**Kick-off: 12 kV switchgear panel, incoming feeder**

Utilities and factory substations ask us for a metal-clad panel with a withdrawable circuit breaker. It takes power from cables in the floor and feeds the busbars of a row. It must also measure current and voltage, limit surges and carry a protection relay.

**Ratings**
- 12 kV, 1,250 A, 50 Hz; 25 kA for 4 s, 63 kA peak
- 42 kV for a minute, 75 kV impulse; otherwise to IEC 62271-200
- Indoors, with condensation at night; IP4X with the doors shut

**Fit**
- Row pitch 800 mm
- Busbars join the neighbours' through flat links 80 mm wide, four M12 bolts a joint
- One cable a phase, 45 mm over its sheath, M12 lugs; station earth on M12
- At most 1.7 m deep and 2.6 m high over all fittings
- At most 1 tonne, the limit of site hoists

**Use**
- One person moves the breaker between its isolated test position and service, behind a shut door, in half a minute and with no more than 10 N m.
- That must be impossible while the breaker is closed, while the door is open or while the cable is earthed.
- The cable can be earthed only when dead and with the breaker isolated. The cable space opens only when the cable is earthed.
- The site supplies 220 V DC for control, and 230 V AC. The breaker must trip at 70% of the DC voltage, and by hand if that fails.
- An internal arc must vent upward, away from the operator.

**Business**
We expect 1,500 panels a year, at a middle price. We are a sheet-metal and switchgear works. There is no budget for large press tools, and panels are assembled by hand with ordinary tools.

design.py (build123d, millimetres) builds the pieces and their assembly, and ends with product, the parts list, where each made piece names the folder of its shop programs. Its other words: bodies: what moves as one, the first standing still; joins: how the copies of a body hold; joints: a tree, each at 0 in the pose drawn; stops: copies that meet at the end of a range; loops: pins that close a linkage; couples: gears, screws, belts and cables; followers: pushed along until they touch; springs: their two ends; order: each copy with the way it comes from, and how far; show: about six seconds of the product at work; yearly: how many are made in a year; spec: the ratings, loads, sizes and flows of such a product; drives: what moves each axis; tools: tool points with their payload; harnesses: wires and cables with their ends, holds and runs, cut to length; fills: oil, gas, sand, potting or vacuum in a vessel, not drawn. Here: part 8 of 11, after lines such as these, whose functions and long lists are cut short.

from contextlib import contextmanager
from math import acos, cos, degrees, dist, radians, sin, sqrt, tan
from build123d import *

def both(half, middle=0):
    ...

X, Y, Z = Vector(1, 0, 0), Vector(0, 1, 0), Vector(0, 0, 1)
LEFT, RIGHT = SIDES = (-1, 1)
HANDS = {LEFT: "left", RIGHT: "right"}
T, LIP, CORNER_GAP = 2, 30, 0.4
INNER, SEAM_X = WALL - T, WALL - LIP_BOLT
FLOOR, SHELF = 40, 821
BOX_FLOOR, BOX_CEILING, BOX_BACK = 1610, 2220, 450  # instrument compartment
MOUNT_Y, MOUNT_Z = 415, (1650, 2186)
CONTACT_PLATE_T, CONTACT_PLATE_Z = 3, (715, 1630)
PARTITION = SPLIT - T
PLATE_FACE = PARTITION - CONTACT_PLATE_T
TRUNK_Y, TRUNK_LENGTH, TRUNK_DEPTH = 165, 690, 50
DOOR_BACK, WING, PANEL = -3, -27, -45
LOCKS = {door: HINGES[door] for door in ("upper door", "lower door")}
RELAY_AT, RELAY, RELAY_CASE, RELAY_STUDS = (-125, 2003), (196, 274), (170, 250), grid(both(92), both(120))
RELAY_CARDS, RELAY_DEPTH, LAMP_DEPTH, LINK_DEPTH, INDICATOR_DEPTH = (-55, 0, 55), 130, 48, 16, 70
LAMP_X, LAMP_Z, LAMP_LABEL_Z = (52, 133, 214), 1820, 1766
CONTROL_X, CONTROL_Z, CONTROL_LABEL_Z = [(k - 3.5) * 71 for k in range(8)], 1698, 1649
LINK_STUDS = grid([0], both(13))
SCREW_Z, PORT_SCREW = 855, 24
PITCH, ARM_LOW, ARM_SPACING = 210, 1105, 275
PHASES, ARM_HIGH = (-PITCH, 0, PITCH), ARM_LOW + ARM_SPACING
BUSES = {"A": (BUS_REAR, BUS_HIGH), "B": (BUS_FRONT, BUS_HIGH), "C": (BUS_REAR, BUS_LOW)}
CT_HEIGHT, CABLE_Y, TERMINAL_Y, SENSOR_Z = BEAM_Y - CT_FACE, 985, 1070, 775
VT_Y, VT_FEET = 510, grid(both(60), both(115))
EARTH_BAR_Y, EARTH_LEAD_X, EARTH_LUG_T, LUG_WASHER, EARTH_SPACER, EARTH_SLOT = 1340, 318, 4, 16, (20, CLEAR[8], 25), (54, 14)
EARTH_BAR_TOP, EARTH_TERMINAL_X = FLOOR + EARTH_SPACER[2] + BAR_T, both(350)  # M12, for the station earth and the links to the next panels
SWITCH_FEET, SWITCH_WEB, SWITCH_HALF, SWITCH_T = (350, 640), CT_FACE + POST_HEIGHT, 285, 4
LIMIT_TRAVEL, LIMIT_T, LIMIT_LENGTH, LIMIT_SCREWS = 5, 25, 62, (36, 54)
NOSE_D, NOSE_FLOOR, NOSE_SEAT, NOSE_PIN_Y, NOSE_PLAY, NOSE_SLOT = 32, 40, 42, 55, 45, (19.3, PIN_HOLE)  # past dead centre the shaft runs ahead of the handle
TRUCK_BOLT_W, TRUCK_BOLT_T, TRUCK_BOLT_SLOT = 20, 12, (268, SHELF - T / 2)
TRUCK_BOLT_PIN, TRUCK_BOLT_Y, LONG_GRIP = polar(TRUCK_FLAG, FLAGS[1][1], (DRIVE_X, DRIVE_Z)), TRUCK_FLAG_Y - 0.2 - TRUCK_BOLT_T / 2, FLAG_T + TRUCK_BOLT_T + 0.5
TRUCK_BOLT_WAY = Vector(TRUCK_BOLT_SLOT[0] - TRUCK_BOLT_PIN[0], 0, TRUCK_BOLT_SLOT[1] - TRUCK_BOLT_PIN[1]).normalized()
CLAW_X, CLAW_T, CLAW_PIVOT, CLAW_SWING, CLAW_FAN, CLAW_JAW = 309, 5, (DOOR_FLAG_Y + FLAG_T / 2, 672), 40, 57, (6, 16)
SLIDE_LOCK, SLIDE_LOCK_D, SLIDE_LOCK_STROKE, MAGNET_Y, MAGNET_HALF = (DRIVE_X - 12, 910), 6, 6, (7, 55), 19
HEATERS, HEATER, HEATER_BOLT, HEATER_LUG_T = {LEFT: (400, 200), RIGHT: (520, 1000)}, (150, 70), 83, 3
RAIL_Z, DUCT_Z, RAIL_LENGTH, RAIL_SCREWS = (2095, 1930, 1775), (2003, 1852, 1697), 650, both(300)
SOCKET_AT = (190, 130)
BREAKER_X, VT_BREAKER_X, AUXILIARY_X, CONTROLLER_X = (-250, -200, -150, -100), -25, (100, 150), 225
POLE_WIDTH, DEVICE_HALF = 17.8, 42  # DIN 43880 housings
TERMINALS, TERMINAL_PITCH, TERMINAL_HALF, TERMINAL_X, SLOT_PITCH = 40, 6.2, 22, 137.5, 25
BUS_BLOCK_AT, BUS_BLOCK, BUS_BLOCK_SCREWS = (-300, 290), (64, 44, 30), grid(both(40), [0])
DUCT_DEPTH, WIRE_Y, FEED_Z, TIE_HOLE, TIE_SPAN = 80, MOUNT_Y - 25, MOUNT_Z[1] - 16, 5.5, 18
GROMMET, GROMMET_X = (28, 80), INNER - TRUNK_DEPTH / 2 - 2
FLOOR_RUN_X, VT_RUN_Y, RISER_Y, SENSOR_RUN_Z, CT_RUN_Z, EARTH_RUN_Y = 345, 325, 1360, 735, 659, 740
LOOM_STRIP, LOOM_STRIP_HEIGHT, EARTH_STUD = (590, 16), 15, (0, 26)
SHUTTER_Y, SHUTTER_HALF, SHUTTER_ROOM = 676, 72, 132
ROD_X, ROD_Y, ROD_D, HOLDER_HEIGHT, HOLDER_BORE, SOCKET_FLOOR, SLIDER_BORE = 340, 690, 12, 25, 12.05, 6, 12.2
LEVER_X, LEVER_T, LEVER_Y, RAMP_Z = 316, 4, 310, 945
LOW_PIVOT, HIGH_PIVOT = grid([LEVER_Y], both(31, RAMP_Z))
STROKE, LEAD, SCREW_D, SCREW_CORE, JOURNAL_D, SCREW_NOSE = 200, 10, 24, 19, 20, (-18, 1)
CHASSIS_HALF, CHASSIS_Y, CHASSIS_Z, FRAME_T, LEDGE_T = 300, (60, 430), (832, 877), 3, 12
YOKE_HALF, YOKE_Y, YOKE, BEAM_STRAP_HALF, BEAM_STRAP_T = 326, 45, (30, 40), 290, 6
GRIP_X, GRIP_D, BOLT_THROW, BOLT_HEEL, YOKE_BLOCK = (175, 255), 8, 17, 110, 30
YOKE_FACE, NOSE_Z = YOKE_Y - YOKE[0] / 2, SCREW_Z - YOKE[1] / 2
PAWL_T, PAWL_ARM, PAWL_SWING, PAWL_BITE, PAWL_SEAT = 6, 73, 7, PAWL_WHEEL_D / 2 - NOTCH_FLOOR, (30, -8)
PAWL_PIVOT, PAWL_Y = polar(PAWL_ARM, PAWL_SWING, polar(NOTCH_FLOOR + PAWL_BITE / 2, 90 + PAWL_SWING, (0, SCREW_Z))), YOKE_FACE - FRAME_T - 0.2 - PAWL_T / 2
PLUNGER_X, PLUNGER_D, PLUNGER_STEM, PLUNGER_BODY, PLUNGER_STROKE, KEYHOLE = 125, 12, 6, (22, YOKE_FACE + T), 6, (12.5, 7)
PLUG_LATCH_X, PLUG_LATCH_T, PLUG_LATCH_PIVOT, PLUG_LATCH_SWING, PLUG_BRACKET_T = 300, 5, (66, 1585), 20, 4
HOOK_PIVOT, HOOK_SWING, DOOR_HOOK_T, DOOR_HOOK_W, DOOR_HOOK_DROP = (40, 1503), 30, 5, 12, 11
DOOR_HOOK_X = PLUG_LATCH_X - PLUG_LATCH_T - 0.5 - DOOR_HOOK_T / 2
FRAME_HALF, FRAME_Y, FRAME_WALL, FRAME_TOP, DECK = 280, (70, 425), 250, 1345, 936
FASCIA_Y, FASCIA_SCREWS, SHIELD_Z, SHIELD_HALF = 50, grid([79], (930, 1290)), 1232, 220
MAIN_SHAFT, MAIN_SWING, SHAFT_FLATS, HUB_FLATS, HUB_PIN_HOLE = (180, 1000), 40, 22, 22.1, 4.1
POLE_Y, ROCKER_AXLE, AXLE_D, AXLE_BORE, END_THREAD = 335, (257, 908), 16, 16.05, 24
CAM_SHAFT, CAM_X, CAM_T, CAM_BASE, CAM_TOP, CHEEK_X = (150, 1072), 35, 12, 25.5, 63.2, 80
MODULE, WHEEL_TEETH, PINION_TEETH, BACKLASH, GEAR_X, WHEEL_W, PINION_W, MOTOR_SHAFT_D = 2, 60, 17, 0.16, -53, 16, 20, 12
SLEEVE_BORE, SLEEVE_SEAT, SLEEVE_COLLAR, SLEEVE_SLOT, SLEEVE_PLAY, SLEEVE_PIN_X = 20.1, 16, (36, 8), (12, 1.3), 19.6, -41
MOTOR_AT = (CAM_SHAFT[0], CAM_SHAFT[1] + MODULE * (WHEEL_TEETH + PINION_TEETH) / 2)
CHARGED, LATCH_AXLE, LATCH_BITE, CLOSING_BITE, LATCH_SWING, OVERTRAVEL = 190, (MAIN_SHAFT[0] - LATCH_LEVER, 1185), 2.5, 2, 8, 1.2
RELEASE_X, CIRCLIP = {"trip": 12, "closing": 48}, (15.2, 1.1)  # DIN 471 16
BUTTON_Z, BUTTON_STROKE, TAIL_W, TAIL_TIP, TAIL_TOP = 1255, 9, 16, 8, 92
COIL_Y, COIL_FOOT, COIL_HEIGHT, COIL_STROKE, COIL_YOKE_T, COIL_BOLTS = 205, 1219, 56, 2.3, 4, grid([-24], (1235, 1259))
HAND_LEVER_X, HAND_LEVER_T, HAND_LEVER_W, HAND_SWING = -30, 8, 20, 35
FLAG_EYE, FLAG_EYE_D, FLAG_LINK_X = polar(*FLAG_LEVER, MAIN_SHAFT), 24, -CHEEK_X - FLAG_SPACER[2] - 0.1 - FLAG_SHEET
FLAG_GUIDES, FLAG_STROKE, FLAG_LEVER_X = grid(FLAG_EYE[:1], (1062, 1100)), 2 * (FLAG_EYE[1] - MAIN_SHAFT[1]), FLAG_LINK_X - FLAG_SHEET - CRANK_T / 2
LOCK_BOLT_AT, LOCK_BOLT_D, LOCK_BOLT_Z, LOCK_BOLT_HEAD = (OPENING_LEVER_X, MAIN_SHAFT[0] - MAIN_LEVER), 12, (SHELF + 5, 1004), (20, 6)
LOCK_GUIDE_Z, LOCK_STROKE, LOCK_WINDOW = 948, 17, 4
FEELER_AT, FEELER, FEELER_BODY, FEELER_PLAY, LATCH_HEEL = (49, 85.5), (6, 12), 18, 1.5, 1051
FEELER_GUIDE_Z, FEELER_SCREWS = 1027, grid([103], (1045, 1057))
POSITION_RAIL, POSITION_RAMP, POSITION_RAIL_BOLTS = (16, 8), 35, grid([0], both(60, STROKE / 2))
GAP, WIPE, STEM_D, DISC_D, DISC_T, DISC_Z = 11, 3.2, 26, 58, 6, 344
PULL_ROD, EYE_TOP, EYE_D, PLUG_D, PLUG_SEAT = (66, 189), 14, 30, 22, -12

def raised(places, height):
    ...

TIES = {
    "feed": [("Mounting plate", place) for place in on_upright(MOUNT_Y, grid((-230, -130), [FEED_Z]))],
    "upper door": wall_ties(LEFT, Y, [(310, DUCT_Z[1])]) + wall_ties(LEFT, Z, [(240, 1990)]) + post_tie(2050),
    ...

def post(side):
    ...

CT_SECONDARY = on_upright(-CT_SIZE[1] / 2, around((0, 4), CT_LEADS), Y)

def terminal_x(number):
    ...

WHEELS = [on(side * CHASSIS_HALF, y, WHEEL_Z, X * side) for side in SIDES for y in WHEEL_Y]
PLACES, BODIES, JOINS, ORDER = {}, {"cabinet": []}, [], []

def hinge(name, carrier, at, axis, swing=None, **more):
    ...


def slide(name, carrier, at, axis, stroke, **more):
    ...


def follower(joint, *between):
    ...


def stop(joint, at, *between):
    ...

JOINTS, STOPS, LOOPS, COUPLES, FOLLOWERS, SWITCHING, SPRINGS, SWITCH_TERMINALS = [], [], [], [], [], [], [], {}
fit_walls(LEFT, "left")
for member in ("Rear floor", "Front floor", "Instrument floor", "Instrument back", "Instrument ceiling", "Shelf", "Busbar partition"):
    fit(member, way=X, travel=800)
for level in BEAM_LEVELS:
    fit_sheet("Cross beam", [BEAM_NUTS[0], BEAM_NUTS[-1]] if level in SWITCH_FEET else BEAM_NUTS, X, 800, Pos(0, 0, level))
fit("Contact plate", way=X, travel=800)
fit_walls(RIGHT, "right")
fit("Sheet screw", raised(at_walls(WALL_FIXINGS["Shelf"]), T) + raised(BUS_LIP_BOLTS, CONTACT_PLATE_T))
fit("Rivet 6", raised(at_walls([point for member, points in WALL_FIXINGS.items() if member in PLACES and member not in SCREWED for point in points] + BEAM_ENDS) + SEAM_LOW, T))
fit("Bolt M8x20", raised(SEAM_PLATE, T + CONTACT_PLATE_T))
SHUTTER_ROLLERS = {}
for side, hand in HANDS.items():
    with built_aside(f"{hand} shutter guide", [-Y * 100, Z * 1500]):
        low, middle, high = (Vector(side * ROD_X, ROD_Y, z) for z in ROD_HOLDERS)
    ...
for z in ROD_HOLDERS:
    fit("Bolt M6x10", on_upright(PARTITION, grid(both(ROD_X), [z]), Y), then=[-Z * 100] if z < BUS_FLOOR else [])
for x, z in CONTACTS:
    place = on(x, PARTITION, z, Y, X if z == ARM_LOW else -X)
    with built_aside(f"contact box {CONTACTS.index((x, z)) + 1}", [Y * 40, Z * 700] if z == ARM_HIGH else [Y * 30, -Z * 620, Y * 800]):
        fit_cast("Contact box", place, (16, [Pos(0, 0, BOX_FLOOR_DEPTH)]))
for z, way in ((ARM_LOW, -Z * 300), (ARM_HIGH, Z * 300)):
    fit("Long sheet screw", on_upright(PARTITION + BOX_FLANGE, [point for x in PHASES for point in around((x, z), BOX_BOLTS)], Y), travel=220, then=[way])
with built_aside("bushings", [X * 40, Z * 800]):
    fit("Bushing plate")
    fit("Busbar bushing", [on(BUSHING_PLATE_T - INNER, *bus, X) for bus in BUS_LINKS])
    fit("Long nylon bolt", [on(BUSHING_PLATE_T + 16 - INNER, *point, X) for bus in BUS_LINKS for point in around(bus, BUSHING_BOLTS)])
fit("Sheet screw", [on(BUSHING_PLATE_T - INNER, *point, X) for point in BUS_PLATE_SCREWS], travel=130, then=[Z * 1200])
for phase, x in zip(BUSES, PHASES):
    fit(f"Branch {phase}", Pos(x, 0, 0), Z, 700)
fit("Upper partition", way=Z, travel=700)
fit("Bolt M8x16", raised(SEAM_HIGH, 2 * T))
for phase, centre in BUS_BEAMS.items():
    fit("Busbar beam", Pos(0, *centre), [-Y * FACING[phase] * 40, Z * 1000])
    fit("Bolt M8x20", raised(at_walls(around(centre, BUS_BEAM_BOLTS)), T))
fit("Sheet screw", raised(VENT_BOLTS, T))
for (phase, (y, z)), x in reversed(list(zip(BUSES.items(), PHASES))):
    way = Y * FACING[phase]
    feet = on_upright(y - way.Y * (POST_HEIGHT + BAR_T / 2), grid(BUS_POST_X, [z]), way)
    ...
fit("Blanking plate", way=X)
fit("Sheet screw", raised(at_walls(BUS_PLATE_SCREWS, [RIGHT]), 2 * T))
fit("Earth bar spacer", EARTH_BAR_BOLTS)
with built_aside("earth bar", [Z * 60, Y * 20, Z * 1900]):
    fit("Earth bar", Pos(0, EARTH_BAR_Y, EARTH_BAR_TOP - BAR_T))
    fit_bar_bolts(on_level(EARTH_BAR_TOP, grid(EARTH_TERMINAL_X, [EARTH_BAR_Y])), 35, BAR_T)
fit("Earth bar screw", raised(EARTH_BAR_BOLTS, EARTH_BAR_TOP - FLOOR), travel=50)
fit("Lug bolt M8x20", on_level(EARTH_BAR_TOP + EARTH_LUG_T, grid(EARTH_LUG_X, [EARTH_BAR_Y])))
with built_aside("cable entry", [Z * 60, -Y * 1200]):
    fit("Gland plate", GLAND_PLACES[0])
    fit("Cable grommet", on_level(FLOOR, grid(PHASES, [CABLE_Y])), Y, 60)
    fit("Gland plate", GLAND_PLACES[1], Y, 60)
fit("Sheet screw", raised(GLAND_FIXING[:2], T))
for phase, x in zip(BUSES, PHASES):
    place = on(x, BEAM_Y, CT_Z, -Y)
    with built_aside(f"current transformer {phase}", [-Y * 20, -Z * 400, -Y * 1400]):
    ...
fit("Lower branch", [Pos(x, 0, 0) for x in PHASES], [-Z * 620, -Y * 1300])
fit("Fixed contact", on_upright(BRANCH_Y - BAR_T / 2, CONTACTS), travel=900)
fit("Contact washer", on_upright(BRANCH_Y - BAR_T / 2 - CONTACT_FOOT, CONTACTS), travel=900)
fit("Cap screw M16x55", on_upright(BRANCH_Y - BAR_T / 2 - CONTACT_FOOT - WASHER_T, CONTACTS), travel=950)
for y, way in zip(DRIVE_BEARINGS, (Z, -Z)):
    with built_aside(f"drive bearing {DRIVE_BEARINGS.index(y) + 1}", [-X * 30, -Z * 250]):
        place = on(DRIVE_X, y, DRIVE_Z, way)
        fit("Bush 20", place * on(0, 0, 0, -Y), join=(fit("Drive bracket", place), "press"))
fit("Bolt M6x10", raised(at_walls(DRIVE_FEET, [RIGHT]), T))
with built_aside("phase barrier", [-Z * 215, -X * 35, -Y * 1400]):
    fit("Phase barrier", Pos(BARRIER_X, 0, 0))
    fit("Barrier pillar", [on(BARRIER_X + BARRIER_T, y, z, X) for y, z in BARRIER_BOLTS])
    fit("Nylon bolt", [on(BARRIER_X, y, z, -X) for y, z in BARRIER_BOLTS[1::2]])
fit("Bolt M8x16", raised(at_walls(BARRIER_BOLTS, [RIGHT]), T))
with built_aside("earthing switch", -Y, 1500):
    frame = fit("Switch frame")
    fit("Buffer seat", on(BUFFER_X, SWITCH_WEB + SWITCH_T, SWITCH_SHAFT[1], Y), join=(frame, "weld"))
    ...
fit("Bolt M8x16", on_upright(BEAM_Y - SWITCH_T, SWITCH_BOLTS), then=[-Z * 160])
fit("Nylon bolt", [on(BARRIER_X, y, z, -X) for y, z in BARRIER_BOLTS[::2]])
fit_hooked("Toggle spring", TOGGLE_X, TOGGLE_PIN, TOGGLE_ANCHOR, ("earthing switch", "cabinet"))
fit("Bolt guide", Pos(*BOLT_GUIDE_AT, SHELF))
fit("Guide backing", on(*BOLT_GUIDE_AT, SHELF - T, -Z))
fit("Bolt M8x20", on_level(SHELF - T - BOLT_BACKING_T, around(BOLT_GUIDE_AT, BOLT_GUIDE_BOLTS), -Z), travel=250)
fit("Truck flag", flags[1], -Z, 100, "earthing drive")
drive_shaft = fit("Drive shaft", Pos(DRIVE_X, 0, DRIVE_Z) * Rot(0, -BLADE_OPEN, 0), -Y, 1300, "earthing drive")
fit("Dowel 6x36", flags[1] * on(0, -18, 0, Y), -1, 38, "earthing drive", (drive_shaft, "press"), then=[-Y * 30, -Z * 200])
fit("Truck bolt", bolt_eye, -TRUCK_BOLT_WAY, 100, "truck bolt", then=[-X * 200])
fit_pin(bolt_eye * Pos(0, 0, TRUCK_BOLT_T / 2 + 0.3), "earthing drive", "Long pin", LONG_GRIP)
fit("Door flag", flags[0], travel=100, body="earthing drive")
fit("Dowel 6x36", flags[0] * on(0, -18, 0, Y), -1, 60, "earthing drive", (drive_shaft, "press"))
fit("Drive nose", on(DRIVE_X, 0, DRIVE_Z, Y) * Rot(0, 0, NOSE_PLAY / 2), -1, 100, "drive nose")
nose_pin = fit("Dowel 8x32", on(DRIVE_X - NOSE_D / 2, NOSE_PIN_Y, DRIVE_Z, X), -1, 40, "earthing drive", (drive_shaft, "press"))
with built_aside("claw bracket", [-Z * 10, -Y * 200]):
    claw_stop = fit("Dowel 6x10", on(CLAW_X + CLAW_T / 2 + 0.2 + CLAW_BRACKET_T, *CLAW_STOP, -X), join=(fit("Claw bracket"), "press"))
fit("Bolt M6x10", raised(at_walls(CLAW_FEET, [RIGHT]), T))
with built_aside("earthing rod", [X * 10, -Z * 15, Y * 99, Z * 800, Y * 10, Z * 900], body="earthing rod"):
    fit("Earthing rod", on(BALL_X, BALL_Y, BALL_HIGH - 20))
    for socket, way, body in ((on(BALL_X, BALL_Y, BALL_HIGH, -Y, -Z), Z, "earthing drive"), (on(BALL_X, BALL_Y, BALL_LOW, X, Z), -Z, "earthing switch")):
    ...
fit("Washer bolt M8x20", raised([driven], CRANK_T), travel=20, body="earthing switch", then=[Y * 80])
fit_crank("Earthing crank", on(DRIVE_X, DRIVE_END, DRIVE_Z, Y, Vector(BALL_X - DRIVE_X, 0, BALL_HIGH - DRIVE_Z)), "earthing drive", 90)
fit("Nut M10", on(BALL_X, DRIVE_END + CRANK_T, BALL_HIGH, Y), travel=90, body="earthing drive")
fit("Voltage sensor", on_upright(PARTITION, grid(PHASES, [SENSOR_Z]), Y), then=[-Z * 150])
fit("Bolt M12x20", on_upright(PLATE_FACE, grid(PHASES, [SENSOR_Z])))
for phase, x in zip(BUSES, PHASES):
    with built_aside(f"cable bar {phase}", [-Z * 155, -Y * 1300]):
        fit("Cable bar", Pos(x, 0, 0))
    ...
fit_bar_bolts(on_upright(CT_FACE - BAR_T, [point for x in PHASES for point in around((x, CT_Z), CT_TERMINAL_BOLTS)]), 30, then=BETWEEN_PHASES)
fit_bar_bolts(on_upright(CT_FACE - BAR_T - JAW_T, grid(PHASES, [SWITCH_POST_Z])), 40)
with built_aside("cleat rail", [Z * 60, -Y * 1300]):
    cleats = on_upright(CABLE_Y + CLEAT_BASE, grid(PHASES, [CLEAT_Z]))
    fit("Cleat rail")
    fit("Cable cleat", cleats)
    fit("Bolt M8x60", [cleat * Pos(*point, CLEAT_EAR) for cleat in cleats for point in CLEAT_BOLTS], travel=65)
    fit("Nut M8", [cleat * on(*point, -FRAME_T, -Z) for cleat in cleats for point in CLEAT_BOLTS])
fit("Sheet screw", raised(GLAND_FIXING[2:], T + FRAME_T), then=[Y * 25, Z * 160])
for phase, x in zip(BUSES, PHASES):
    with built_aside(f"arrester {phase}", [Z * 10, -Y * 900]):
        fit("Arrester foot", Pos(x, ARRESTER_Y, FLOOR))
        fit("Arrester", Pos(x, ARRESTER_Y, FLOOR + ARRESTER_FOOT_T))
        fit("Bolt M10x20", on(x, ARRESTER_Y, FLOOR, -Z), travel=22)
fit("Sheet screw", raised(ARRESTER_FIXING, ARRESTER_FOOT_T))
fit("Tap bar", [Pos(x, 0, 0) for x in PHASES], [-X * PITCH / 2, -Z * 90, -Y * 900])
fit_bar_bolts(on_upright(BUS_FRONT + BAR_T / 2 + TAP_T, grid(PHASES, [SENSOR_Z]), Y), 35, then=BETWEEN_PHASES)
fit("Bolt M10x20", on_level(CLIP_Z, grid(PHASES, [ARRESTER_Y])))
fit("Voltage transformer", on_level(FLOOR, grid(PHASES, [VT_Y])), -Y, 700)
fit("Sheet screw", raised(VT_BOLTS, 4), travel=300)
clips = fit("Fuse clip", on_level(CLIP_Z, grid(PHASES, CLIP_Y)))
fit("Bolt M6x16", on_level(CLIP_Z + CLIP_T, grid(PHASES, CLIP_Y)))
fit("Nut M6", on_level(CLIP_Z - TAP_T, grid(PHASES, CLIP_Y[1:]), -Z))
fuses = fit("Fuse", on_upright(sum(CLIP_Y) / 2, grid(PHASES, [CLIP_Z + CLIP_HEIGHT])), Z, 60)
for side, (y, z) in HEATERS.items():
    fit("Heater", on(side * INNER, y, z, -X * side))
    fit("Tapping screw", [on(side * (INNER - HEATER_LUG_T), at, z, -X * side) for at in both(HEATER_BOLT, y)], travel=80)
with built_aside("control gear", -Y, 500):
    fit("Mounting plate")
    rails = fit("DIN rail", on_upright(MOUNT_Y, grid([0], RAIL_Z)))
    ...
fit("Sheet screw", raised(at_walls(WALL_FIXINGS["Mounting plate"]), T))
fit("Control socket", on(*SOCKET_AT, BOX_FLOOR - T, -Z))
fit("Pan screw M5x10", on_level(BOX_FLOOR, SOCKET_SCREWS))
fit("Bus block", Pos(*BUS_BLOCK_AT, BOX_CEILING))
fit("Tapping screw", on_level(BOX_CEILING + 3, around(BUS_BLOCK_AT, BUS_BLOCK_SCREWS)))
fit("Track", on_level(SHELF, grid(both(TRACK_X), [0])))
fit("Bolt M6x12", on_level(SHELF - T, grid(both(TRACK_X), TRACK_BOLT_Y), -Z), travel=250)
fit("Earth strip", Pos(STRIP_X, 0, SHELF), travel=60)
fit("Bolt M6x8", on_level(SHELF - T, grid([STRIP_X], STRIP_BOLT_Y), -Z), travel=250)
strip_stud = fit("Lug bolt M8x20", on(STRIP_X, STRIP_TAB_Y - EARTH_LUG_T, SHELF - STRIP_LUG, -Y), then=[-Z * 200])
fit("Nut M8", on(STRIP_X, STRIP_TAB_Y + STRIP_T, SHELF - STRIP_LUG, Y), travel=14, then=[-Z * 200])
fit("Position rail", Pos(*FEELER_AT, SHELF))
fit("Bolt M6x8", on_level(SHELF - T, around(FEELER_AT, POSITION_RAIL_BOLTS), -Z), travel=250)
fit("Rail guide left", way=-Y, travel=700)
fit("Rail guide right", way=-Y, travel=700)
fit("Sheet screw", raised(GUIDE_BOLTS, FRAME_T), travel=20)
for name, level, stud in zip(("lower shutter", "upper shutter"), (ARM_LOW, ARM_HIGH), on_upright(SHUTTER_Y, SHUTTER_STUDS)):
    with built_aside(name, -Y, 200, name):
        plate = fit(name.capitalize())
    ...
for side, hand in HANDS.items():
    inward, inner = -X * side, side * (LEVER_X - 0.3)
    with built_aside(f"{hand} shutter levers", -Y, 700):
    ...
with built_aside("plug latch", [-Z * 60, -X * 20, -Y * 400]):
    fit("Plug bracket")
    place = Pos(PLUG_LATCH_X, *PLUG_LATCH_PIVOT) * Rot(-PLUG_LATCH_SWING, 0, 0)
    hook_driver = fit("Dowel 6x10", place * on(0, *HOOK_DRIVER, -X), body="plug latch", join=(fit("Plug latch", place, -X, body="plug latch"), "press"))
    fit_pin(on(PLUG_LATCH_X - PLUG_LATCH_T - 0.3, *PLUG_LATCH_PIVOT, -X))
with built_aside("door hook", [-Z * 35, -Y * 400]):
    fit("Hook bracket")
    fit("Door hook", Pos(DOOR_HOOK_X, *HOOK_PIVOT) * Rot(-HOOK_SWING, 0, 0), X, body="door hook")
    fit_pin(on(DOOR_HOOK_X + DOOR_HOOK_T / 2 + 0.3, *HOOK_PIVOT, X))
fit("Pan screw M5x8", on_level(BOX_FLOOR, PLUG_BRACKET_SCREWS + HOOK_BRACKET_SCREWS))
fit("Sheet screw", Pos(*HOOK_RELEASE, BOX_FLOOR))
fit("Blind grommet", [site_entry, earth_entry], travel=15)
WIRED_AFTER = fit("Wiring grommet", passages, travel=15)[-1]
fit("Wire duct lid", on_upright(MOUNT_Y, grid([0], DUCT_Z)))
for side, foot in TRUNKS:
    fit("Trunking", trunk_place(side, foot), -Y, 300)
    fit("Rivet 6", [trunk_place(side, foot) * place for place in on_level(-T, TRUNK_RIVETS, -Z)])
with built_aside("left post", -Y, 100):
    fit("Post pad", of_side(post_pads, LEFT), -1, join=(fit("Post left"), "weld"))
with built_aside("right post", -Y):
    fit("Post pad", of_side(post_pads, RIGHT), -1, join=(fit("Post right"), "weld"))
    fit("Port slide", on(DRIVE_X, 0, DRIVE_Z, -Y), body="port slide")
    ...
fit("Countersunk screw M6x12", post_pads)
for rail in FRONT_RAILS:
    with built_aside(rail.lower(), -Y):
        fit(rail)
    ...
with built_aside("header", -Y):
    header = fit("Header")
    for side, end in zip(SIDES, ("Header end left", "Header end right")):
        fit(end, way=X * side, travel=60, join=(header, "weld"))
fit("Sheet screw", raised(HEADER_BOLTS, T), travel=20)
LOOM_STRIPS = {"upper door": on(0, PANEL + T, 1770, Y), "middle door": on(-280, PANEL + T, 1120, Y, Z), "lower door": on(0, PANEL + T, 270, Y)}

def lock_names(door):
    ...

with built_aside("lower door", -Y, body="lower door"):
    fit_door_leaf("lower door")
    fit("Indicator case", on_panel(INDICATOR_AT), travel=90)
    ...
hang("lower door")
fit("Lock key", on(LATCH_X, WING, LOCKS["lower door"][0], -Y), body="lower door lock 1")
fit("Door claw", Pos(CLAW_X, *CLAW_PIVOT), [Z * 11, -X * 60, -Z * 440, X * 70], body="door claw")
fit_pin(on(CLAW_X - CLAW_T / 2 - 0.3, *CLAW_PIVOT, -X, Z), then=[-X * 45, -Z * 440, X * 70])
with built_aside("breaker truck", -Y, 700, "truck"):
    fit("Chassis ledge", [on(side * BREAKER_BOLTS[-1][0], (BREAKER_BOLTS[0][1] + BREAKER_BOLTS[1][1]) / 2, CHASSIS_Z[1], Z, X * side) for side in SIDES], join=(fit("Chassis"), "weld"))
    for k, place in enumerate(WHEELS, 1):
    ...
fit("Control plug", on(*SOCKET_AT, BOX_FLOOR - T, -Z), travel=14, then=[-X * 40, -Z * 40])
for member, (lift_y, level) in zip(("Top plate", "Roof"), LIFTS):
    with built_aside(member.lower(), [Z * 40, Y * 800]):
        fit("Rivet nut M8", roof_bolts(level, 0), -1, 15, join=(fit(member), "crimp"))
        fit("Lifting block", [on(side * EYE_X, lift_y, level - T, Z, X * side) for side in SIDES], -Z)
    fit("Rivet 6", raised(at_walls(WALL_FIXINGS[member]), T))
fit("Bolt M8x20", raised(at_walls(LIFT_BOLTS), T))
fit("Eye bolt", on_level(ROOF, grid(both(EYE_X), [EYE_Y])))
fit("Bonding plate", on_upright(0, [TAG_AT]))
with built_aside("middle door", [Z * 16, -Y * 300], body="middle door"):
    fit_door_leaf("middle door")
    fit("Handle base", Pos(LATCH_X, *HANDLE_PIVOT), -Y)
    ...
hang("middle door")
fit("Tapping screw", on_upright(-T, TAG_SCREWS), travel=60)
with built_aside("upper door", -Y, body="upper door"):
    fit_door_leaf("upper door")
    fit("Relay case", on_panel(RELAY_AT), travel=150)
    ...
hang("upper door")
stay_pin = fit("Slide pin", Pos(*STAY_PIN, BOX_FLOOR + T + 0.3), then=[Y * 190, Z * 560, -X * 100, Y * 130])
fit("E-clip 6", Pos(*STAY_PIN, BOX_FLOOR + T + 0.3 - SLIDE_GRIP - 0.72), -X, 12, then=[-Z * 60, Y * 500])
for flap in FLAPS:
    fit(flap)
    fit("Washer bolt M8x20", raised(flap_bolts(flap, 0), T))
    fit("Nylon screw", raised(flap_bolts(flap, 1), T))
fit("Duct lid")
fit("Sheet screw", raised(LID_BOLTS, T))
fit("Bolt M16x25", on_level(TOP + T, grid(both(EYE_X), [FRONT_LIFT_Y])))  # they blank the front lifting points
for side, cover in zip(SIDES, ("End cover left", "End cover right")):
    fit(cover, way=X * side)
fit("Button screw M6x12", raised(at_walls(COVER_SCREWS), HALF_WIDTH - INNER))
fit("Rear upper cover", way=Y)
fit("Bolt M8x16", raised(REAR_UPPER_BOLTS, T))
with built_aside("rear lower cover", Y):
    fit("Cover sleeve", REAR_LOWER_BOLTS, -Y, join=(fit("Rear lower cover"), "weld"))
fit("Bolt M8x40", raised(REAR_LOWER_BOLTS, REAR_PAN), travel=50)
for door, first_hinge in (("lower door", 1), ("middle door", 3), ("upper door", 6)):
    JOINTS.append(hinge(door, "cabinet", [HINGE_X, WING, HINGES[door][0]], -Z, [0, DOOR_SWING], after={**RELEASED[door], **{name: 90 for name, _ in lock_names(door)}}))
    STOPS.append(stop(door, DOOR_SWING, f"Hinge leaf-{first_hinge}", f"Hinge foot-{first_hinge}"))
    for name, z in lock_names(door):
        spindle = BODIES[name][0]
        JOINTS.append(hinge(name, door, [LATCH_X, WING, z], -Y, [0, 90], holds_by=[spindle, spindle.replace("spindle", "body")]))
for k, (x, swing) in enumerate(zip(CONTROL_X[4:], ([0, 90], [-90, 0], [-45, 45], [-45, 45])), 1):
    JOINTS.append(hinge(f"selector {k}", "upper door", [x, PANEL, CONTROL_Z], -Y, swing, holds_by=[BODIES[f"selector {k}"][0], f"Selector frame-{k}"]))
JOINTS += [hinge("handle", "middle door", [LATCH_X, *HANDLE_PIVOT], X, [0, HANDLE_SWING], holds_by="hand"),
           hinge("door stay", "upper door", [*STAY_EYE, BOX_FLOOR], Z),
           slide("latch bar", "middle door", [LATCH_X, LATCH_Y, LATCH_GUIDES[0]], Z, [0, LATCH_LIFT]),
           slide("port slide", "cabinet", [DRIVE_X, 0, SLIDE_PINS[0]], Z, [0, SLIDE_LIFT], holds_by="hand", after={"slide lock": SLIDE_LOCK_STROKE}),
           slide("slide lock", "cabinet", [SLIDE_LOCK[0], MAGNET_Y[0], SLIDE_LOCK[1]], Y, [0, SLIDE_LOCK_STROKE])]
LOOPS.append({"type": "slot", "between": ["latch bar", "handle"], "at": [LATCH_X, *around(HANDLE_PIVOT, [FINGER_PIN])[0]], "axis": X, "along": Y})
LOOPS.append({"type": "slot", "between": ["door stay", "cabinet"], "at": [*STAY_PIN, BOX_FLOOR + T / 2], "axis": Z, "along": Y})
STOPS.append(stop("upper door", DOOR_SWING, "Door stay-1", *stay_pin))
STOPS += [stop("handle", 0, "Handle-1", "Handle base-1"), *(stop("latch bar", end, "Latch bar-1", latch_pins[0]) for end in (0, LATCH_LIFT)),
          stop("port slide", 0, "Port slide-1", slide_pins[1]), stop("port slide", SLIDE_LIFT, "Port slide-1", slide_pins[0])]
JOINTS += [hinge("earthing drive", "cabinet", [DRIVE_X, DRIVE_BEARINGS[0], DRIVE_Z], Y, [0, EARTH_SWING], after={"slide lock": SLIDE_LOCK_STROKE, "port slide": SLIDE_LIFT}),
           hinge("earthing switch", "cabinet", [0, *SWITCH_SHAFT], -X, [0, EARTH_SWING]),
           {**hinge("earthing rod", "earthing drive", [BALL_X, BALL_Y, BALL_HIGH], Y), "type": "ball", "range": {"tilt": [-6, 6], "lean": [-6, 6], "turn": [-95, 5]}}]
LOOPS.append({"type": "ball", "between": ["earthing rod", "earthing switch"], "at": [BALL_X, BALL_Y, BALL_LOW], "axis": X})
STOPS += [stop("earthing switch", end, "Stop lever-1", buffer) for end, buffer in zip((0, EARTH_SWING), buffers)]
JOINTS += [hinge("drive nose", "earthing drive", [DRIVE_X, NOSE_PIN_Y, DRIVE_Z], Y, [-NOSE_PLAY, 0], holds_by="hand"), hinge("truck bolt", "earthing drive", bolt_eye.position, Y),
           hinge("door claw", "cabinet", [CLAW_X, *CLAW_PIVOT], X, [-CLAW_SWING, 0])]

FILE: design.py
LOOPS.append({"type": "slot", "between": ["truck bolt", "cabinet"], "at": [TRUCK_BOLT_SLOT[0], TRUCK_BOLT_Y, TRUCK_BOLT_SLOT[1]], "axis": Y, "along": TRUCK_BOLT_WAY})
FOLLOWERS.append(follower("door claw", "Door claw-1", "Door catch-1", "Door flag-1"))
STOPS += [*(stop("drive nose", end, "Drive nose-1", *nose_pin) for end in (-NOSE_PLAY, 0)), stop("door claw", -CLAW_SWING, "Door claw-1", *claw_stop)]
MAGNET_UNIT = "interlock solenoid 220 V DC 6 W, bolt sprung out"

LIMIT_UNIT = "plunger limit switch with three change-over contacts 220 V DC 1 A"
BALL_UNIT, DUCT_UNIT, PLUG_UNIT = "DIN 71802 angle joint AS16 M10", "slotted wiring duct 40 x 80", "58-pole control connector 250 V 10 A"

# Racking and shutters
TURNS = 360 * STROKE / LEAD
JOINTS += [hinge("racking screw", "cabinet", [0, YOKE_Y, SCREW_Z], Y, [0, TURNS]), slide("truck", "cabinet", [0, CHASSIS_Y[0], SCREW_Z], Y, [0, STROKE]),
           slide("upper shutter", "cabinet", [ROD_X, ROD_Y, ARM_HIGH], Z, [0, SHUTTER_ROOM]), slide("lower shutter", "cabinet", [ROD_X, ROD_Y, ARM_LOW], -Z, [0, SHUTTER_ROOM])]
COUPLES.append({"follows": "truck", "drive": "racking screw", "ratio": LEAD / 360, "between": ["Racking nut-1", "Lead screw-1"], "left": True, "starts": 2})
STOPS += [stop("truck", 0, "Chassis-1", "Front beam-1"), stop("truck", STROKE, "Racking nut-1", "Screw collar-1"), stop("lower shutter", 0, "Shutter slider-1", "Rod holder-1"),
          stop("upper shutter", 0, "Shutter slider-2", "Rod holder-1"), stop("upper shutter", SHUTTER_ROOM, "Shutter slider-2", "Rod socket-2")]
for k, place in enumerate(WHEELS, 1):
    JOINTS.append(hinge(f"wheel {k}", "truck", place.position, X))
    COUPLES.append({"follows": f"wheel {k}", "drive": "truck", "between": [f"Wheel-{k}", f"Track-{(k + 1) // 2}"], "friction": True})
for k, (side, hand) in enumerate(HANDS.items(), 1):
    x = side * LEVER_X
    JOINTS += [slide(f"{hand} beam bolt", "cabinet", [side * GRIP_X[1], YOKE_Y, SCREW_Z], -X * side, [0, BOLT_THROW]), hinge(f"{hand} lower lever", "cabinet", [x, *LOW_PIVOT], -X, [0, 24.5]),
               hinge(f"{hand} upper lever", "cabinet", [x, *HIGH_PIVOT], X, [0, 24.5])]
    STOPS += [stop(f"{hand} beam bolt", end, f"Beam grip-{k}", "Front beam-1") for end in (0, BOLT_THROW)]
    FOLLOWERS += [follower(f"{hand} {name} lever", SHUTTER_ROLLERS[f"{hand} {name} lever"][0], f"Shutter ramp {hand}-1") for name in ("lower", "upper")]
FOLLOWERS += [follower(f"{name} shutter", f"{name.capitalize()} shutter-1", SHUTTER_ROLLERS[f"left {name} lever"][1]) for name in ("lower", "upper")]

# Interlocks: the truck racks only behind a shut door; away from the test position that door stays shut, and neither truck nor plug comes out
JOINTS += [hinge("racking pawl", "cabinet", [PAWL_PIVOT[0], PAWL_Y, PAWL_PIVOT[1]], Y, [-PAWL_SWING, 0]), hinge("plug latch", "cabinet", [PLUG_LATCH_X, *PLUG_LATCH_PIVOT], X, [0, PLUG_LATCH_SWING])]
FOLLOWERS += [follower("racking pawl", "Racking pawl-1", "Release bracket-1"), follower("plug latch", "Plug latch-1", "Breaker shield-2")]
STOPS += [stop("racking pawl", -PAWL_SWING, "Racking pawl-1", "Pawl wheel-1"), stop("plug latch", 0, "Plug latch-1", "Instrument floor-1")]
JOINTS.append(hinge("door hook", "cabinet", [DOOR_HOOK_X, *HOOK_PIVOT], -X, [-HOOK_SWING, 0]))
STOPS.append(stop("door hook", -HOOK_SWING, "Door hook-1", "Door keeper-1"))
FOLLOWERS.append(follower("door hook", "Door hook-1", *hook_driver))
for k, (side, hand) in enumerate(HANDS.items(), 1):
    JOINTS.append(slide(f"{hand} plunger", "cabinet", [side * PLUNGER_X, YOKE_FACE, SCREW_Z], -Y, [-PLUNGER_STROKE, 0]))
    FOLLOWERS.append(follower(f"{hand} plunger", f"Beam plunger-{k}", "Chassis-1"))
    STOPS.append(stop(f"{hand} plunger", -PLUNGER_STROKE, f"Beam plunger-{k}", f"Beam bolt-{k}"))

# Breaker
JOINTS += [hinge("charging wheel", "truck", [GEAR_X, *CAM_SHAFT], X), hinge("cam shaft", "charging wheel", [GEAR_X, *CAM_SHAFT], X, [0, SLEEVE_PLAY]),
           hinge("motor", "truck", [-CHEEK_X, *MOTOR_AT], X), hinge("main shaft", "truck", [0, *MAIN_SHAFT], X, [0, MAIN_SWING])]
STOPS += [stop("cam shaft", end, "Drive sleeve-1", "Dowel 6x36-3") for end in (0, SLEEVE_PLAY)]
COUPLES.append({"follows": "motor", "drive": "charging wheel", "ratio": -WHEEL_TEETH / PINION_TEETH, "between": ["Charging pinion-1", "Charging wheel-1"]})
FOLLOWERS.append(follower("main shaft", *cam_roller, "Closing cam-1"))
STOPS.append(stop("main shaft", 0, "Main lever-1", "Oil damper-1"))
JOINTS.append(slide("position flag", "truck", [FLAG_LINK_X, *FLAG_GUIDES[1]], Z, [-FLAG_STROKE, 0]))
FOLLOWERS.append(follower("position flag", "Position flag-1", "Flag lever-1"))
for k, (phase, x) in enumerate(zip(BUSES, PHASES), 1):
    JOINTS += [hinge(f"rocker {phase}", "truck", [x, *ROCKER_AXLE], X, [0, 10.5]),
               slide(f"drive eye {phase}", "truck", [x, POLE_Y, DECK], Z, [0, GAP + WIPE]), slide(f"contact {phase}", f"drive eye {phase}", [x, POLE_Y, DECK + EYE_TOP / 2], -Z, [0, WIPE])]
    FOLLOWERS += [follower(f"rocker {phase}", f"Rocker-{k}", f"Crank roller-{k}"), follower(f"drive eye {phase}", f"Thrust plug-{k}", f"Rocker-{k}"),
                  follower(f"contact {phase}", f"Contact disc-{2 * k - 1}", f"Contact disc-{2 * k}")]
JOINTS += [hinge("charging lever", "truck", [HAND_LEVER_X, *CAM_SHAFT], X, [0, HAND_SWING]), slide("lock bolt", "truck", [*LOCK_BOLT_AT, LOCK_GUIDE_Z], -Z, [0, LOCK_STROKE])]
STOPS += [*(stop("charging lever", end, "Charging lever-1", "Breaker fascia-1") for end in (0, HAND_SWING)), stop("lock bolt", 0, *lock_pin, "Lock guide-1")]
SPRINGS.append({"copy": "Lock spring-2", "from": ["truck", [*LOCK_BOLT_AT, LOCK_GUIDE_Z]], "to": ["lock bolt", [*LOCK_BOLT_AT, LOCK_BOLT_Z[1] - LOCK_BOLT_HEAD[1]]]})
FOLLOWERS.append(follower("lock bolt", "Lock bolt-1", "Main lever-2"))
JOINTS.append(slide("feeler", "truck", [*FEELER_AT, FEELER_GUIDE_Z], Z, [0, POSITION_RAIL[1] - FEELER_PLAY]))
FOLLOWERS.append(follower("feeler", "Feeler-1", "Position rail-1"))
STOPS.append(stop("feeler", 0, "Feeler-1", "Chassis-1"))
for k, ((name, x), roller) in enumerate(zip(RELEASE_X.items(), trip_roller + holding_roller), 1):
    latch, button = f"{name.capitalize()} latch-1", f"{name.capitalize()} button-1"
    JOINTS += [hinge(f"{name} latch", "truck", [x, *LATCH_AXLE], -X, [0, LATCH_SWING]), slide(f"{name} button", "truck", [x, FASCIA_Y, BUTTON_Z], Y, [0, BUTTON_STROKE]),
               slide(f"{name} armature", "truck", [x, COIL_Y, COIL_FOOT + COIL_HEIGHT], -Z, [0, COIL_STROKE])]
    FOLLOWERS.append(follower(f"{name} latch", latch, roller, button, f"Coil striker-{k}"))
    STOPS += [stop(f"{name} latch", LATCH_SWING, latch, "Coil yoke-1"), *(stop(f"{name} button", end, button, f"Button bezel-{k}") for end in (0, BUTTON_STROKE)),
              stop(f"{name} armature", 0, f"Coil striker-{k}", f"Coil core-{k}"), stop(f"{name} armature", COIL_STROKE, f"Coil armature-{k}", f"Coil bobbin-{k}")]

BUTTON_UNIT, CLUTCH_UNIT = "22 mm push button with spring return and reset plunger", "CSK 20 one-way clutch bearing, 50 N m"
MOTOR_UNIT, MOTOR_CLUTCH_UNIT = "spring charging gear motor 220 V DC 70 W, 14 rpm, 18 N m", "CSK 25 one-way clutch bearing, 85 N m"
UNLOCKED = {name: 90 for door in LOCKS for name, _ in lock_names(door)}

# Wiring. Terminals of one net that stand side by side are bridged, and so are the star points IN and UN to the PE terminals between them.

HARNESSES, FORK = [], 16
WIRES = {net: wire for nets, *wire in (
    ("DC+", "2.5 mm2 flex brown", 2), ("DC-", "2.5 mm2 flex blue", 2), ("L", "2.5 mm2 flex red", 1), ("N", "2.5 mm2 flex blue", 1),
    ("P+ C+ M+ M1+ M2+", "1 mm2 flex brown", 1), ("P- C- M-", "1 mm2 flex blue", 1), ("L1 LIGHT", "1 mm2 flex red", 1), ("HEAT", "1 mm2 silicone red", 1), ("N1", "1 mm2 silicone blue", 1),
    ("IA", "2.5 mm2 flex yellow", 5), ("IB", "2.5 mm2 flex green", 5), ("IC", "2.5 mm2 flex red", 5), ("IN", "2.5 mm2 flex black", 5),
    ("VA UA SA", "1.5 mm2 flex yellow", 0.5), ("VB UB SB", "1.5 mm2 flex green", 0.5), ("VC UC SC", "1.5 mm2 flex red", 0.5), ("UN", "1.5 mm2 flex black", 0.5),
    ("CLOSE1 CLOSE2 CLOSE3 CLOSE4 CLOSE5 CLOSE6 TRIP TRIP2 T1 T2 T3 T4 LOCAL REMOTE", "1 mm2 flex grey", 0.6), ("PUMP RC RT R- CLOSED OPEN CHARGED TEST SERVICE EARTHED DEAD", "1 mm2 flex grey", 0.1),
    ("PE", "4 mm2 flex green-yellow", 0), ("PE/unit PE/heater", "1.5 mm2 flex green-yellow", 0), ("PE/plug", "2.5 mm2 flex green-yellow", 0),
    ("PE/shutter", "10 mm2 flex green-yellow", 0), ("PE/surge", "16 mm2 flex green-yellow", 0), ("PE/truck", "35 mm2 flex green-yellow", 0), ("PE/blade", "70 mm2 flex green-yellow", 0),
) for net in nets.split()}
SOCKET_PINS = "M1+ M- CLOSE2 TRIP  C- P+ CLOSED OPEN  CHARGED TEST SERVICE PE/plug"
BOARD_PINS = "PUMP CLOSE3 CLOSE4 C-  C-/closing CLOSE6 C-/trip TRIP2"


def pins_of(labels):
    return {str(k): label for k, label in enumerate(labels.split(), 1) if label != "-"}

class Harness:
    """Pins with the same label are wired one to the next, with twin ferrules where a wire goes on. A label's net stands before its slash; a dash is a free pin."""

    def __init__(self, name, after=WIRED_AFTER):
        self.ends, self.holds, self.runs, self.wires, self.last_pin = {}, {}, [], [], {}
        HARNESSES.append({"name": name, "after": after, "ends": self.ends, "holds": self.holds, "runs": self.runs, "wires": self.wires})

    def end(self, name, copy, by, at, out, labels, row=X, pitch=None, **more):
        places = {pin: Vector(at) + row * pitch * (int(pin) - (len(labels.split()) + 1) / 2) for pin in pins_of(labels) if pitch}
        return self.connect(name, labels, on=copy, by=by, at=Vector(at), out=out, row=row, **({"pins": places} if pitch else {}), **more)

    def connect(self, name, labels, **end):
        self.ends[name] = end
        for pin, label in pins_of(labels).items():
            net = label.split("/")[0]
            self.wires += [[net, self.last_pin[label], f"{name}.{pin}", *WIRES.get(label, WIRES[net])]] if label in self.last_pin else []
            self.last_pin[label] = f"{name}.{pin}"
        return name

    def hold(self, at, along, **more):
        name = f"{'tie' if more else 'fork'} {len(self.holds) + 1}"
        self.holds[name] = {"at": Vector(at), "along": along, **more}
        return name

    def tie(self, copy, place, d):
        """d: the size of the bundle."""
        return self.hold(raised([place], d / 2)[0].position, Plane(place).x_dir, tie=copy)

    def ties(self, route, d):
        return [self.tie(f"{sheet}-1", place, d) for sheet, place in TIES[route]]

    def spot(self, stop):
        return {**self.ends, **self.holds}[stop]["at"] if isinstance(stop, str) else Vector(stop)

    def run(self, *stops, length=0, **more):
        """stops: ends, holds, and the corners that the wires are dressed round. With a length they hang free."""
        via = [item for stop in stops for item in ([stop, length] if isinstance(stop, str) else [Vector(stop)])]
        self.runs.append({"via": via[:-1], "dressed": not length, **more})

    def comb(self, start, along, twigs, ties=(), duct=None, fork=None):
        """A trunk that goes on from the stops in start. Each twig is a list of stops that begins with the corner where it leaves the trunk."""
        *stations, last = sorted([*twigs, *([tie] for tie in ties)], key=lambda twig: self.spot(twig[0]).dot(along))
        trunk, first = list(start), len(start)
        for corner, *rest in stations:
            if not rest:
                trunk.append(corner)
                continue
            if self.spot(trunk[-1]) != Vector(corner) - along * FORK:
                trunk.append((fork or self.hold)(Vector(corner) - along * FORK, along))
            turns_back = (self.spot(rest[0]) - Vector(corner)).dot(along) < -1.5 * FORK
            self.run(trunk[-1], *([] if turns_back else [corner]), *rest)
        if duct:
            self.run(*trunk[:first + 1])
            self.run(*trunk[first:], *last, **{"in": f"Wire duct-{duct}"})
        else:
            self.run(*trunk, *last)

    def device(self, name, copy, x, way, labels, pitch=POLE_WIDTH):
        """The twig to the upper (way 1) or lower terminals of a device on the top rail."""
        end = self.end(name, copy, "ferrule", (x, WIRE_Y, RAIL_Z[0] + way * DEVICE_HALF), Z * way, labels, pitch=pitch)
        return [(x, MOUNT_Y - 4, FEED_Z) if way > 0 else (x, WIRE_Y, DUCT_Z[0]), end]

    def terminals(self, strip, way, labels):
        """The twigs to the upper (way 1) or lower side of a terminal strip, four terminals through each slot of the duct."""
        row, middle, labels, twigs = (strip + 1) // 2, both(TERMINAL_X)[(strip + 1) % 2], labels.split(), []
        for k in range(0, len(labels), 4):
            x = middle + terminal_x(k + 2.5)
            end = self.end(f"X{strip} {k + 1}-{k + 4}", f"Terminal strip-{strip}", "ferrule", (x, WIRE_Y, RAIL_Z[row] + way * TERMINAL_HALF), Z * way, " ".join(labels[k:k + 4]), pitch=TERMINAL_PITCH)
            twigs.append([(SLOT_PITCH * round(x / SLOT_PITCH), WIRE_Y, DUCT_Z[row - (way > 0)]), end])
        return twigs

    def heater(self, side, labels):
        y, z = HEATERS[side]
        return self.end("heater", f"Heater-{SIDES.index(side) + 1}", "ferrule", (side * (INNER - 6), y, z - HEATER[1] / 2), -Z, labels, Y, 8)

    def on_door(self, door, post, loop, d, start, twigs):
        """A loop of that length from the tie on the post to a place along the door's strip. The bundle, d across at first, is tied to the strip at each fork."""
        strip, copy = LOOM_STRIPS[door] * Pos(0, 0, LOOM_STRIP_HEIGHT), f"Loom strip-{PLACES['Loom strip'].index(LOOM_STRIPS[door]) + 1}"
        first, stud, along = self.tie(copy, strip * Pos(start, 0), d), (strip * Pos(*EARTH_STUD)).position, Plane(strip).x_dir * -start / abs(start)

        def tied_fork(at, _):
            x = Plane(strip).to_local_coords(at).X
            return self.tie(copy, strip * Pos(x, 0), d * (1 - abs(x - start) / LOOM_STRIP[0]) + 1)

        earth = [strip.position + Y * 6 - along * 60, stud - along * 30 + Y * 4, self.end(f"{door} stud", copy, "ring M5", stud, -along, f"PE/{door.split()[0]}", Y)]
        self.run(post, (self.spot(post) + self.spot(first)) / 2 + Y * 40, first, length=loop, cover="spiral")
        self.comb([first], along, [earth, *twigs], fork=tied_fork)


# Control bus to the miniature breakers: Q1 protection, Q2 closing and tripping, Q3 charging motor, Q4 heaters and lamp
loom = Harness("Control bus")
source = Vector(*BUS_BLOCK_AT, BOX_CEILING) + Vector(0, BUS_BLOCK[1] / 2, BUS_BLOCK[2] - 8)
start = [loom.end("bus", "Bus block-1", "ferrule", source, Y, "DC+ DC- L N", pitch=BUS_BLOCK[0] / 4), (source.X, WIRE_Y, source.Z), (source.X, WIRE_Y + 5, FEED_Z)]
loom.comb(start, X, [loom.device(f"Q{k}", f"Miniature breaker-{k}", x, 1, "L N" if k == 4 else "DC+ DC-") for k, x in enumerate(BREAKER_X, 1)], loom.ties("feed", 8))

# Breakers, interposing relays and heater controller to the terminals; RC, RT and R- take the site's remote orders
loom = Harness("Supplies")
twigs = [loom.device(f"Q{k}", f"Miniature breaker-{k}", x, -1, labels) for k, (x, labels) in enumerate(zip(BREAKER_X, ("P+ P-", "C+ C-", "M+ M-", "L1 N1")), 1)]
twigs += [loom.device(f"K{k}", f"Auxiliary relay-{k}", x, -1, labels, TERMINAL_PITCH) for k, (x, labels) in enumerate(zip(AUXILIARY_X, ("RC R- REMOTE CLOSE1", "RT R-/2 REMOTE/2 TRIP")), 1)]
twigs += [loom.device("controller", "Heater controller-1", CONTROLLER_X, -1, "L1/2 N1/2 HEAT", TERMINAL_PITCH), loom.device("Q5 in", "VT breaker-1", VT_BREAKER_X, -1, "VA VB VC")]
beside = VT_BREAKER_X + 2 * SLOT_PITCH
twigs.append([(beside, WIRE_Y, DUCT_Z[0]), (beside, WIRE_Y, FEED_Z), (VT_BREAKER_X, WIRE_Y, FEED_Z), loom.device("Q5 out", "VT breaker-1", VT_BREAKER_X, 1, "UA UB UC")[-1]])
twigs += loom.terminals(1, 1, "P+ - - -  P- C+ C- M+  M- L1 L1/2 N1  N1/2 VA VB VC  UA UB UC -") + loom.terminals(2, 1, "REMOTE REMOTE/2 CLOSE1 -  TRIP - HEAT -  RC RT R- R-/2")
loom.comb(twigs.pop(6)[::-1], -X, twigs, duct=1)

# Terminals to the instrument door, and from strip to strip
loom = Harness("Door loom")
twigs = loom.terminals(1, -1, "P+ P+/2 P+/3 P-  P-/2 C+ C- M+  M- L1 - N1  N1/2 VA VB VC  UA UB UC -") + loom.terminals(2, -1, "REMOTE - CLOSE1 CLOSE1/2  TRIP TRIP/2 HEAT HEAT/2")
twigs += loom.terminals(3, 1, "IA IB IC IN  - - PE/unit PE/doors  UN VA VB VC  CLOSE1/2 CLOSE2 EARTHED P+/2  - P-/2 HEAT N1  - LIGHT PE/doors PE/socket  PE/heater PE/upper - DEAD")
twigs += loom.terminals(4, 1, "M1+ M- CLOSE2 TRIP/2  C- P+/3 CLOSED OPEN  CHARGED TEST SERVICE PE/socket  HEAT/2 N1/2 PE/heater -  DEAD P-/2 - -")
low, high, post_hold = loom.ties("upper door", 19)
loom.comb([low, (loom.spot(low).X, WIRE_Y, DUCT_Z[1])], X, twigs, duct=2)
crest = loom.spot(post_hold) + Z * 80
loom.run(low, (*tuple(loom.spot(high))[:2], DUCT_Z[1]), high, (*tuple(loom.spot(high))[:2], crest.Z), crest + Y * 100, crest, post_hold, cover="spiral")
trunk, first_tie, twigs = (LOOM_STRIPS["upper door"] * Pos(0, 0, LOOM_STRIP_HEIGHT + 9)).position, -250, []
for dx, name, by, labels, pitch in zip(RELAY_CARDS, ("measuring", "inputs", "outputs"), ("ferrule", "pluggable 5.08 9", "pluggable 5.08 5"),
                                       ("IA IB IC IN UA UB UC UN", "P+ P- CLOSED OPEN CHARGED TEST SERVICE EARTHED PE/unit", "C+ T1 T2 T3 T4"), (8, None, None)):
    card = Vector(RELAY_AT[0] + dx, PANEL + RELAY_DEPTH, RELAY_AT[1] - 60)
    twigs.append([trunk + X * card.X, trunk + Vector(card.X + 26, 26, 10), (card.X, card.Y + 45, trunk.Z + 70), card + Y * 45, loom.end(name, "Relay case-1", by, card, Y, labels, Z, pitch)])
for k, (x, labels) in enumerate(zip(CONTROL_X, ("T1 TRIP", "T2 TRIP", "T3 TRIP", "T4 CLOSE1")), 1):
    back = Vector(x, PANEL + LINK_DEPTH, CONTROL_Z)
    twigs.append([trunk + X * max(x + 25 * (k < 4), first_tie + 45), back + Vector(0, 35, 40), back + Y * 35, loom.end(f"link {k}", f"Trip link-{k}", "ferrule", back, Y, labels, Z, dist(*LINK_STUDS))])
for x, colour, labels in zip(LAMP_X, ("green", "white", "red"), ("OPEN P-", "CHARGED P-", "CLOSED P-")):
    back = Vector(x, PANEL + LAMP_DEPTH, LAMP_Z)
    twigs.append([trunk + X * (x + 5), back + Vector(0, 25, -35), back + Y * 25, loom.end(f"{colour} lamp", f"Lamp {colour}-1", "ferrule", back, Y, labels, pitch=8)])
for k, (x, labels) in enumerate(zip(CONTROL_X[4:], ("M+ M1+", "C+ LOCAL REMOTE", "LOCAL TRIP CLOSE1", "L1 LIGHT")), 1):
    twigs.append([trunk + X * x, loom.end(f"selector {k}", f"Selector cells-{k}", "ferrule", (x, PANEL + 34, CONTROL_Z + 23), Z, labels, pitch=10, after=f"Selector cells-{k}")])
loom.on_door("upper door", post_hold, 430, 18, first_tie, twigs)

# Terminals to the control socket, the breaker compartment's heater and the lock of the earthing port
loom = Harness("Socket loom")
exit_hold, = loom.ties("right exit", 14)
loom.comb([exit_hold, (loom.spot(exit_hold).X, WIRE_Y, DUCT_Z[2])], -X, loom.terminals(4, -1, SOCKET_PINS + " HEAT N1 PE/heater -  DEAD P- - -"), duct=3)
fork, drop, along_wall = loom.hold(loom.spot(exit_hold) - Y * 50, Y), loom.ties("right trunk", 7), loom.ties("heater", 7)
socket_end = loom.end("socket", "Control socket-1", "ferrule", (*SOCKET_AT, BOX_FLOOR - T), Z, SOCKET_PINS, pitch=6)
loom.run(exit_hold, fork, (INNER - 10, TRUNK_Y + 35, DUCT_Z[2]), (*SOCKET_AT, DUCT_Z[2]), socket_end)
foot = loom.spot(along_wall[0])
lock_fork, lock_at = loom.hold((foot.X, TRUNK_Y, foot.Z + 28), Z), Vector(SLIDE_LOCK[0] + 8, MAGNET_Y[1] - 12, SLIDE_LOCK[1] - MAGNET_HALF)
loom.run(fork, (GROMMET_X, TRUNK_Y, BOX_FLOOR + 50), (GROMMET_X, TRUNK_Y, BOX_FLOOR - 50), *drop, lock_fork, (foot.X, TRUNK_Y, foot.Z), *along_wall, (foot.X, HEATERS[RIGHT][0], foot.Z), loom.heater(RIGHT, "HEAT N1 PE/heater"))
loom.run(lock_fork, (foot.X, TRUNK_Y - 8, foot.Z), (lock_at.X, lock_at.Y, foot.Z), loom.end("slide lock", "Lock magnet-1", "ferrule", lock_at, -Z, "DEAD P-", Y, 8))

# Terminals to the two lower doors and all that stands in the cable compartment
loom = Harness("Field loom")
exit_hold, = loom.ties("left exit", 20)
twigs = loom.terminals(3, -1, "IA IB IC IN/A  IN/B IN/C PE PE/heater  UN VA VB VC  CLOSE1 CLOSE2 EARTHED P+  P+/2 P- HEAT N1  N1/2 LIGHT PE/middle PE/lower  PE/unit - - DEAD")
loom.comb([exit_hold, (loom.spot(exit_hold).X, WIRE_Y, DUCT_Z[2])], X, twigs, duct=3)
upper_fork, lower_fork = (loom.hold((-GROMMET_X, TRUNK_Y, z - 12), Z) for z in (BOX_FLOOR, SHELF))
floor_run, drop, riser = Vector(-FLOOR_RUN_X, 0, FLOOR + 8), loom.ties("lower trunk", 17), loom.ties("riser", 13)
vt_fork, heater_fork = (loom.hold(floor_run + Y * (y - 25), Y) for y in (VT_RUN_Y, HEATERS[LEFT][0]))
earth_fork, limit_fork = loom.hold(floor_run + Y * 1150, Y), loom.hold((7 - INNER, RISER_Y, limit.position.Z - 35), Z)
loom.run(exit_hold, (-GROMMET_X, TRUNK_Y, DUCT_Z[2]), upper_fork, *loom.ties("upper trunk", 19), lower_fork, *drop, cover="ties")
loom.run(drop[-1], loom.spot(drop[-1]) - Z * 95, vt_fork, cover="sleeve")
loom.run(vt_fork, heater_fork, *loom.ties("floor", 14), earth_fork, riser[0], loom.spot(riser[1]) - Z * 130, riser[1], limit_fork, riser[2], cover="ties")
loom.run(heater_fork, floor_run + Y * HEATERS[LEFT][0], loom.heater(LEFT, "HEAT N1 PE/heater"))
loom.run(earth_fork, loom.end("earth bar", "Earth bar-1", "ring M8", (-EARTH_LEAD_X, EARTH_BAR_Y, EARTH_BAR_TOP), -Y, "PE", Z))
entry = (limit * Pos(LIMIT_LENGTH - 24, 0, LIMIT_T)).position
loom.run(limit_fork, entry - X * 45, loom.end("earthed switch", "Limit switch-1", "ferrule", entry, -X, "CLOSE1 CLOSE2 P+ EARTHED", Y, 6))
loom.comb([vt_fork, floor_run + Y * VT_RUN_Y], X, [[(x, VT_RUN_Y, FLOOR + 6), (x, VT_RUN_Y + 15, FLOOR + 35), loom.end(f"VT {phase}", f"Voltage transformer-{k}", "ferrule", (x, VT_Y - 130, FLOOR + 35), -Y, f"V{phase} UN", pitch=20)]
                                                    for k, (phase, x) in enumerate(zip(BUSES, PHASES), 1)], loom.ties("VTs", 7))
twigs = []
for k, (phase, place) in enumerate(zip(BUSES, PLACES["CT body"])):
    for number, (spot, label) in enumerate(zip(CT_SECONDARY, (f"I{phase}", f"IN/{phase}")), 1):
        at = (place * spot).position
        twigs.append([(at.X, SWITCH_WEB - 7, CT_RUN_Z + 8), (at.X, SWITCH_WEB - 10, at.Z - 4), loom.end(f"CT {phase} S{number}", f"Insert M6-{2 * k + number}", "ring M6", at, -Y, label, -Z)])
loom.comb([riser[2], (7 - INNER, RISER_Y, CT_RUN_Z), (-SWITCH_HALF - 15, SWITCH_WEB - 7, CT_RUN_Z + 8)], X, twigs, loom.ties("CTs", 8))
twigs = [[(x, PLATE_FACE - 4, SENSOR_RUN_Z), (x, PLATE_FACE - 8, CONTACT_PLATE_Z[0] - 14), (x, PARTITION + 8, CONTACT_PLATE_Z[0] - 14),
          loom.end(f"sensor {phase}", f"Voltage sensor-{k}", "ferrule", (x, PARTITION + 8, SENSOR_Z - 29), -Z, f"S{phase}")] for k, (phase, x) in enumerate(zip(BUSES, PHASES), 1)]
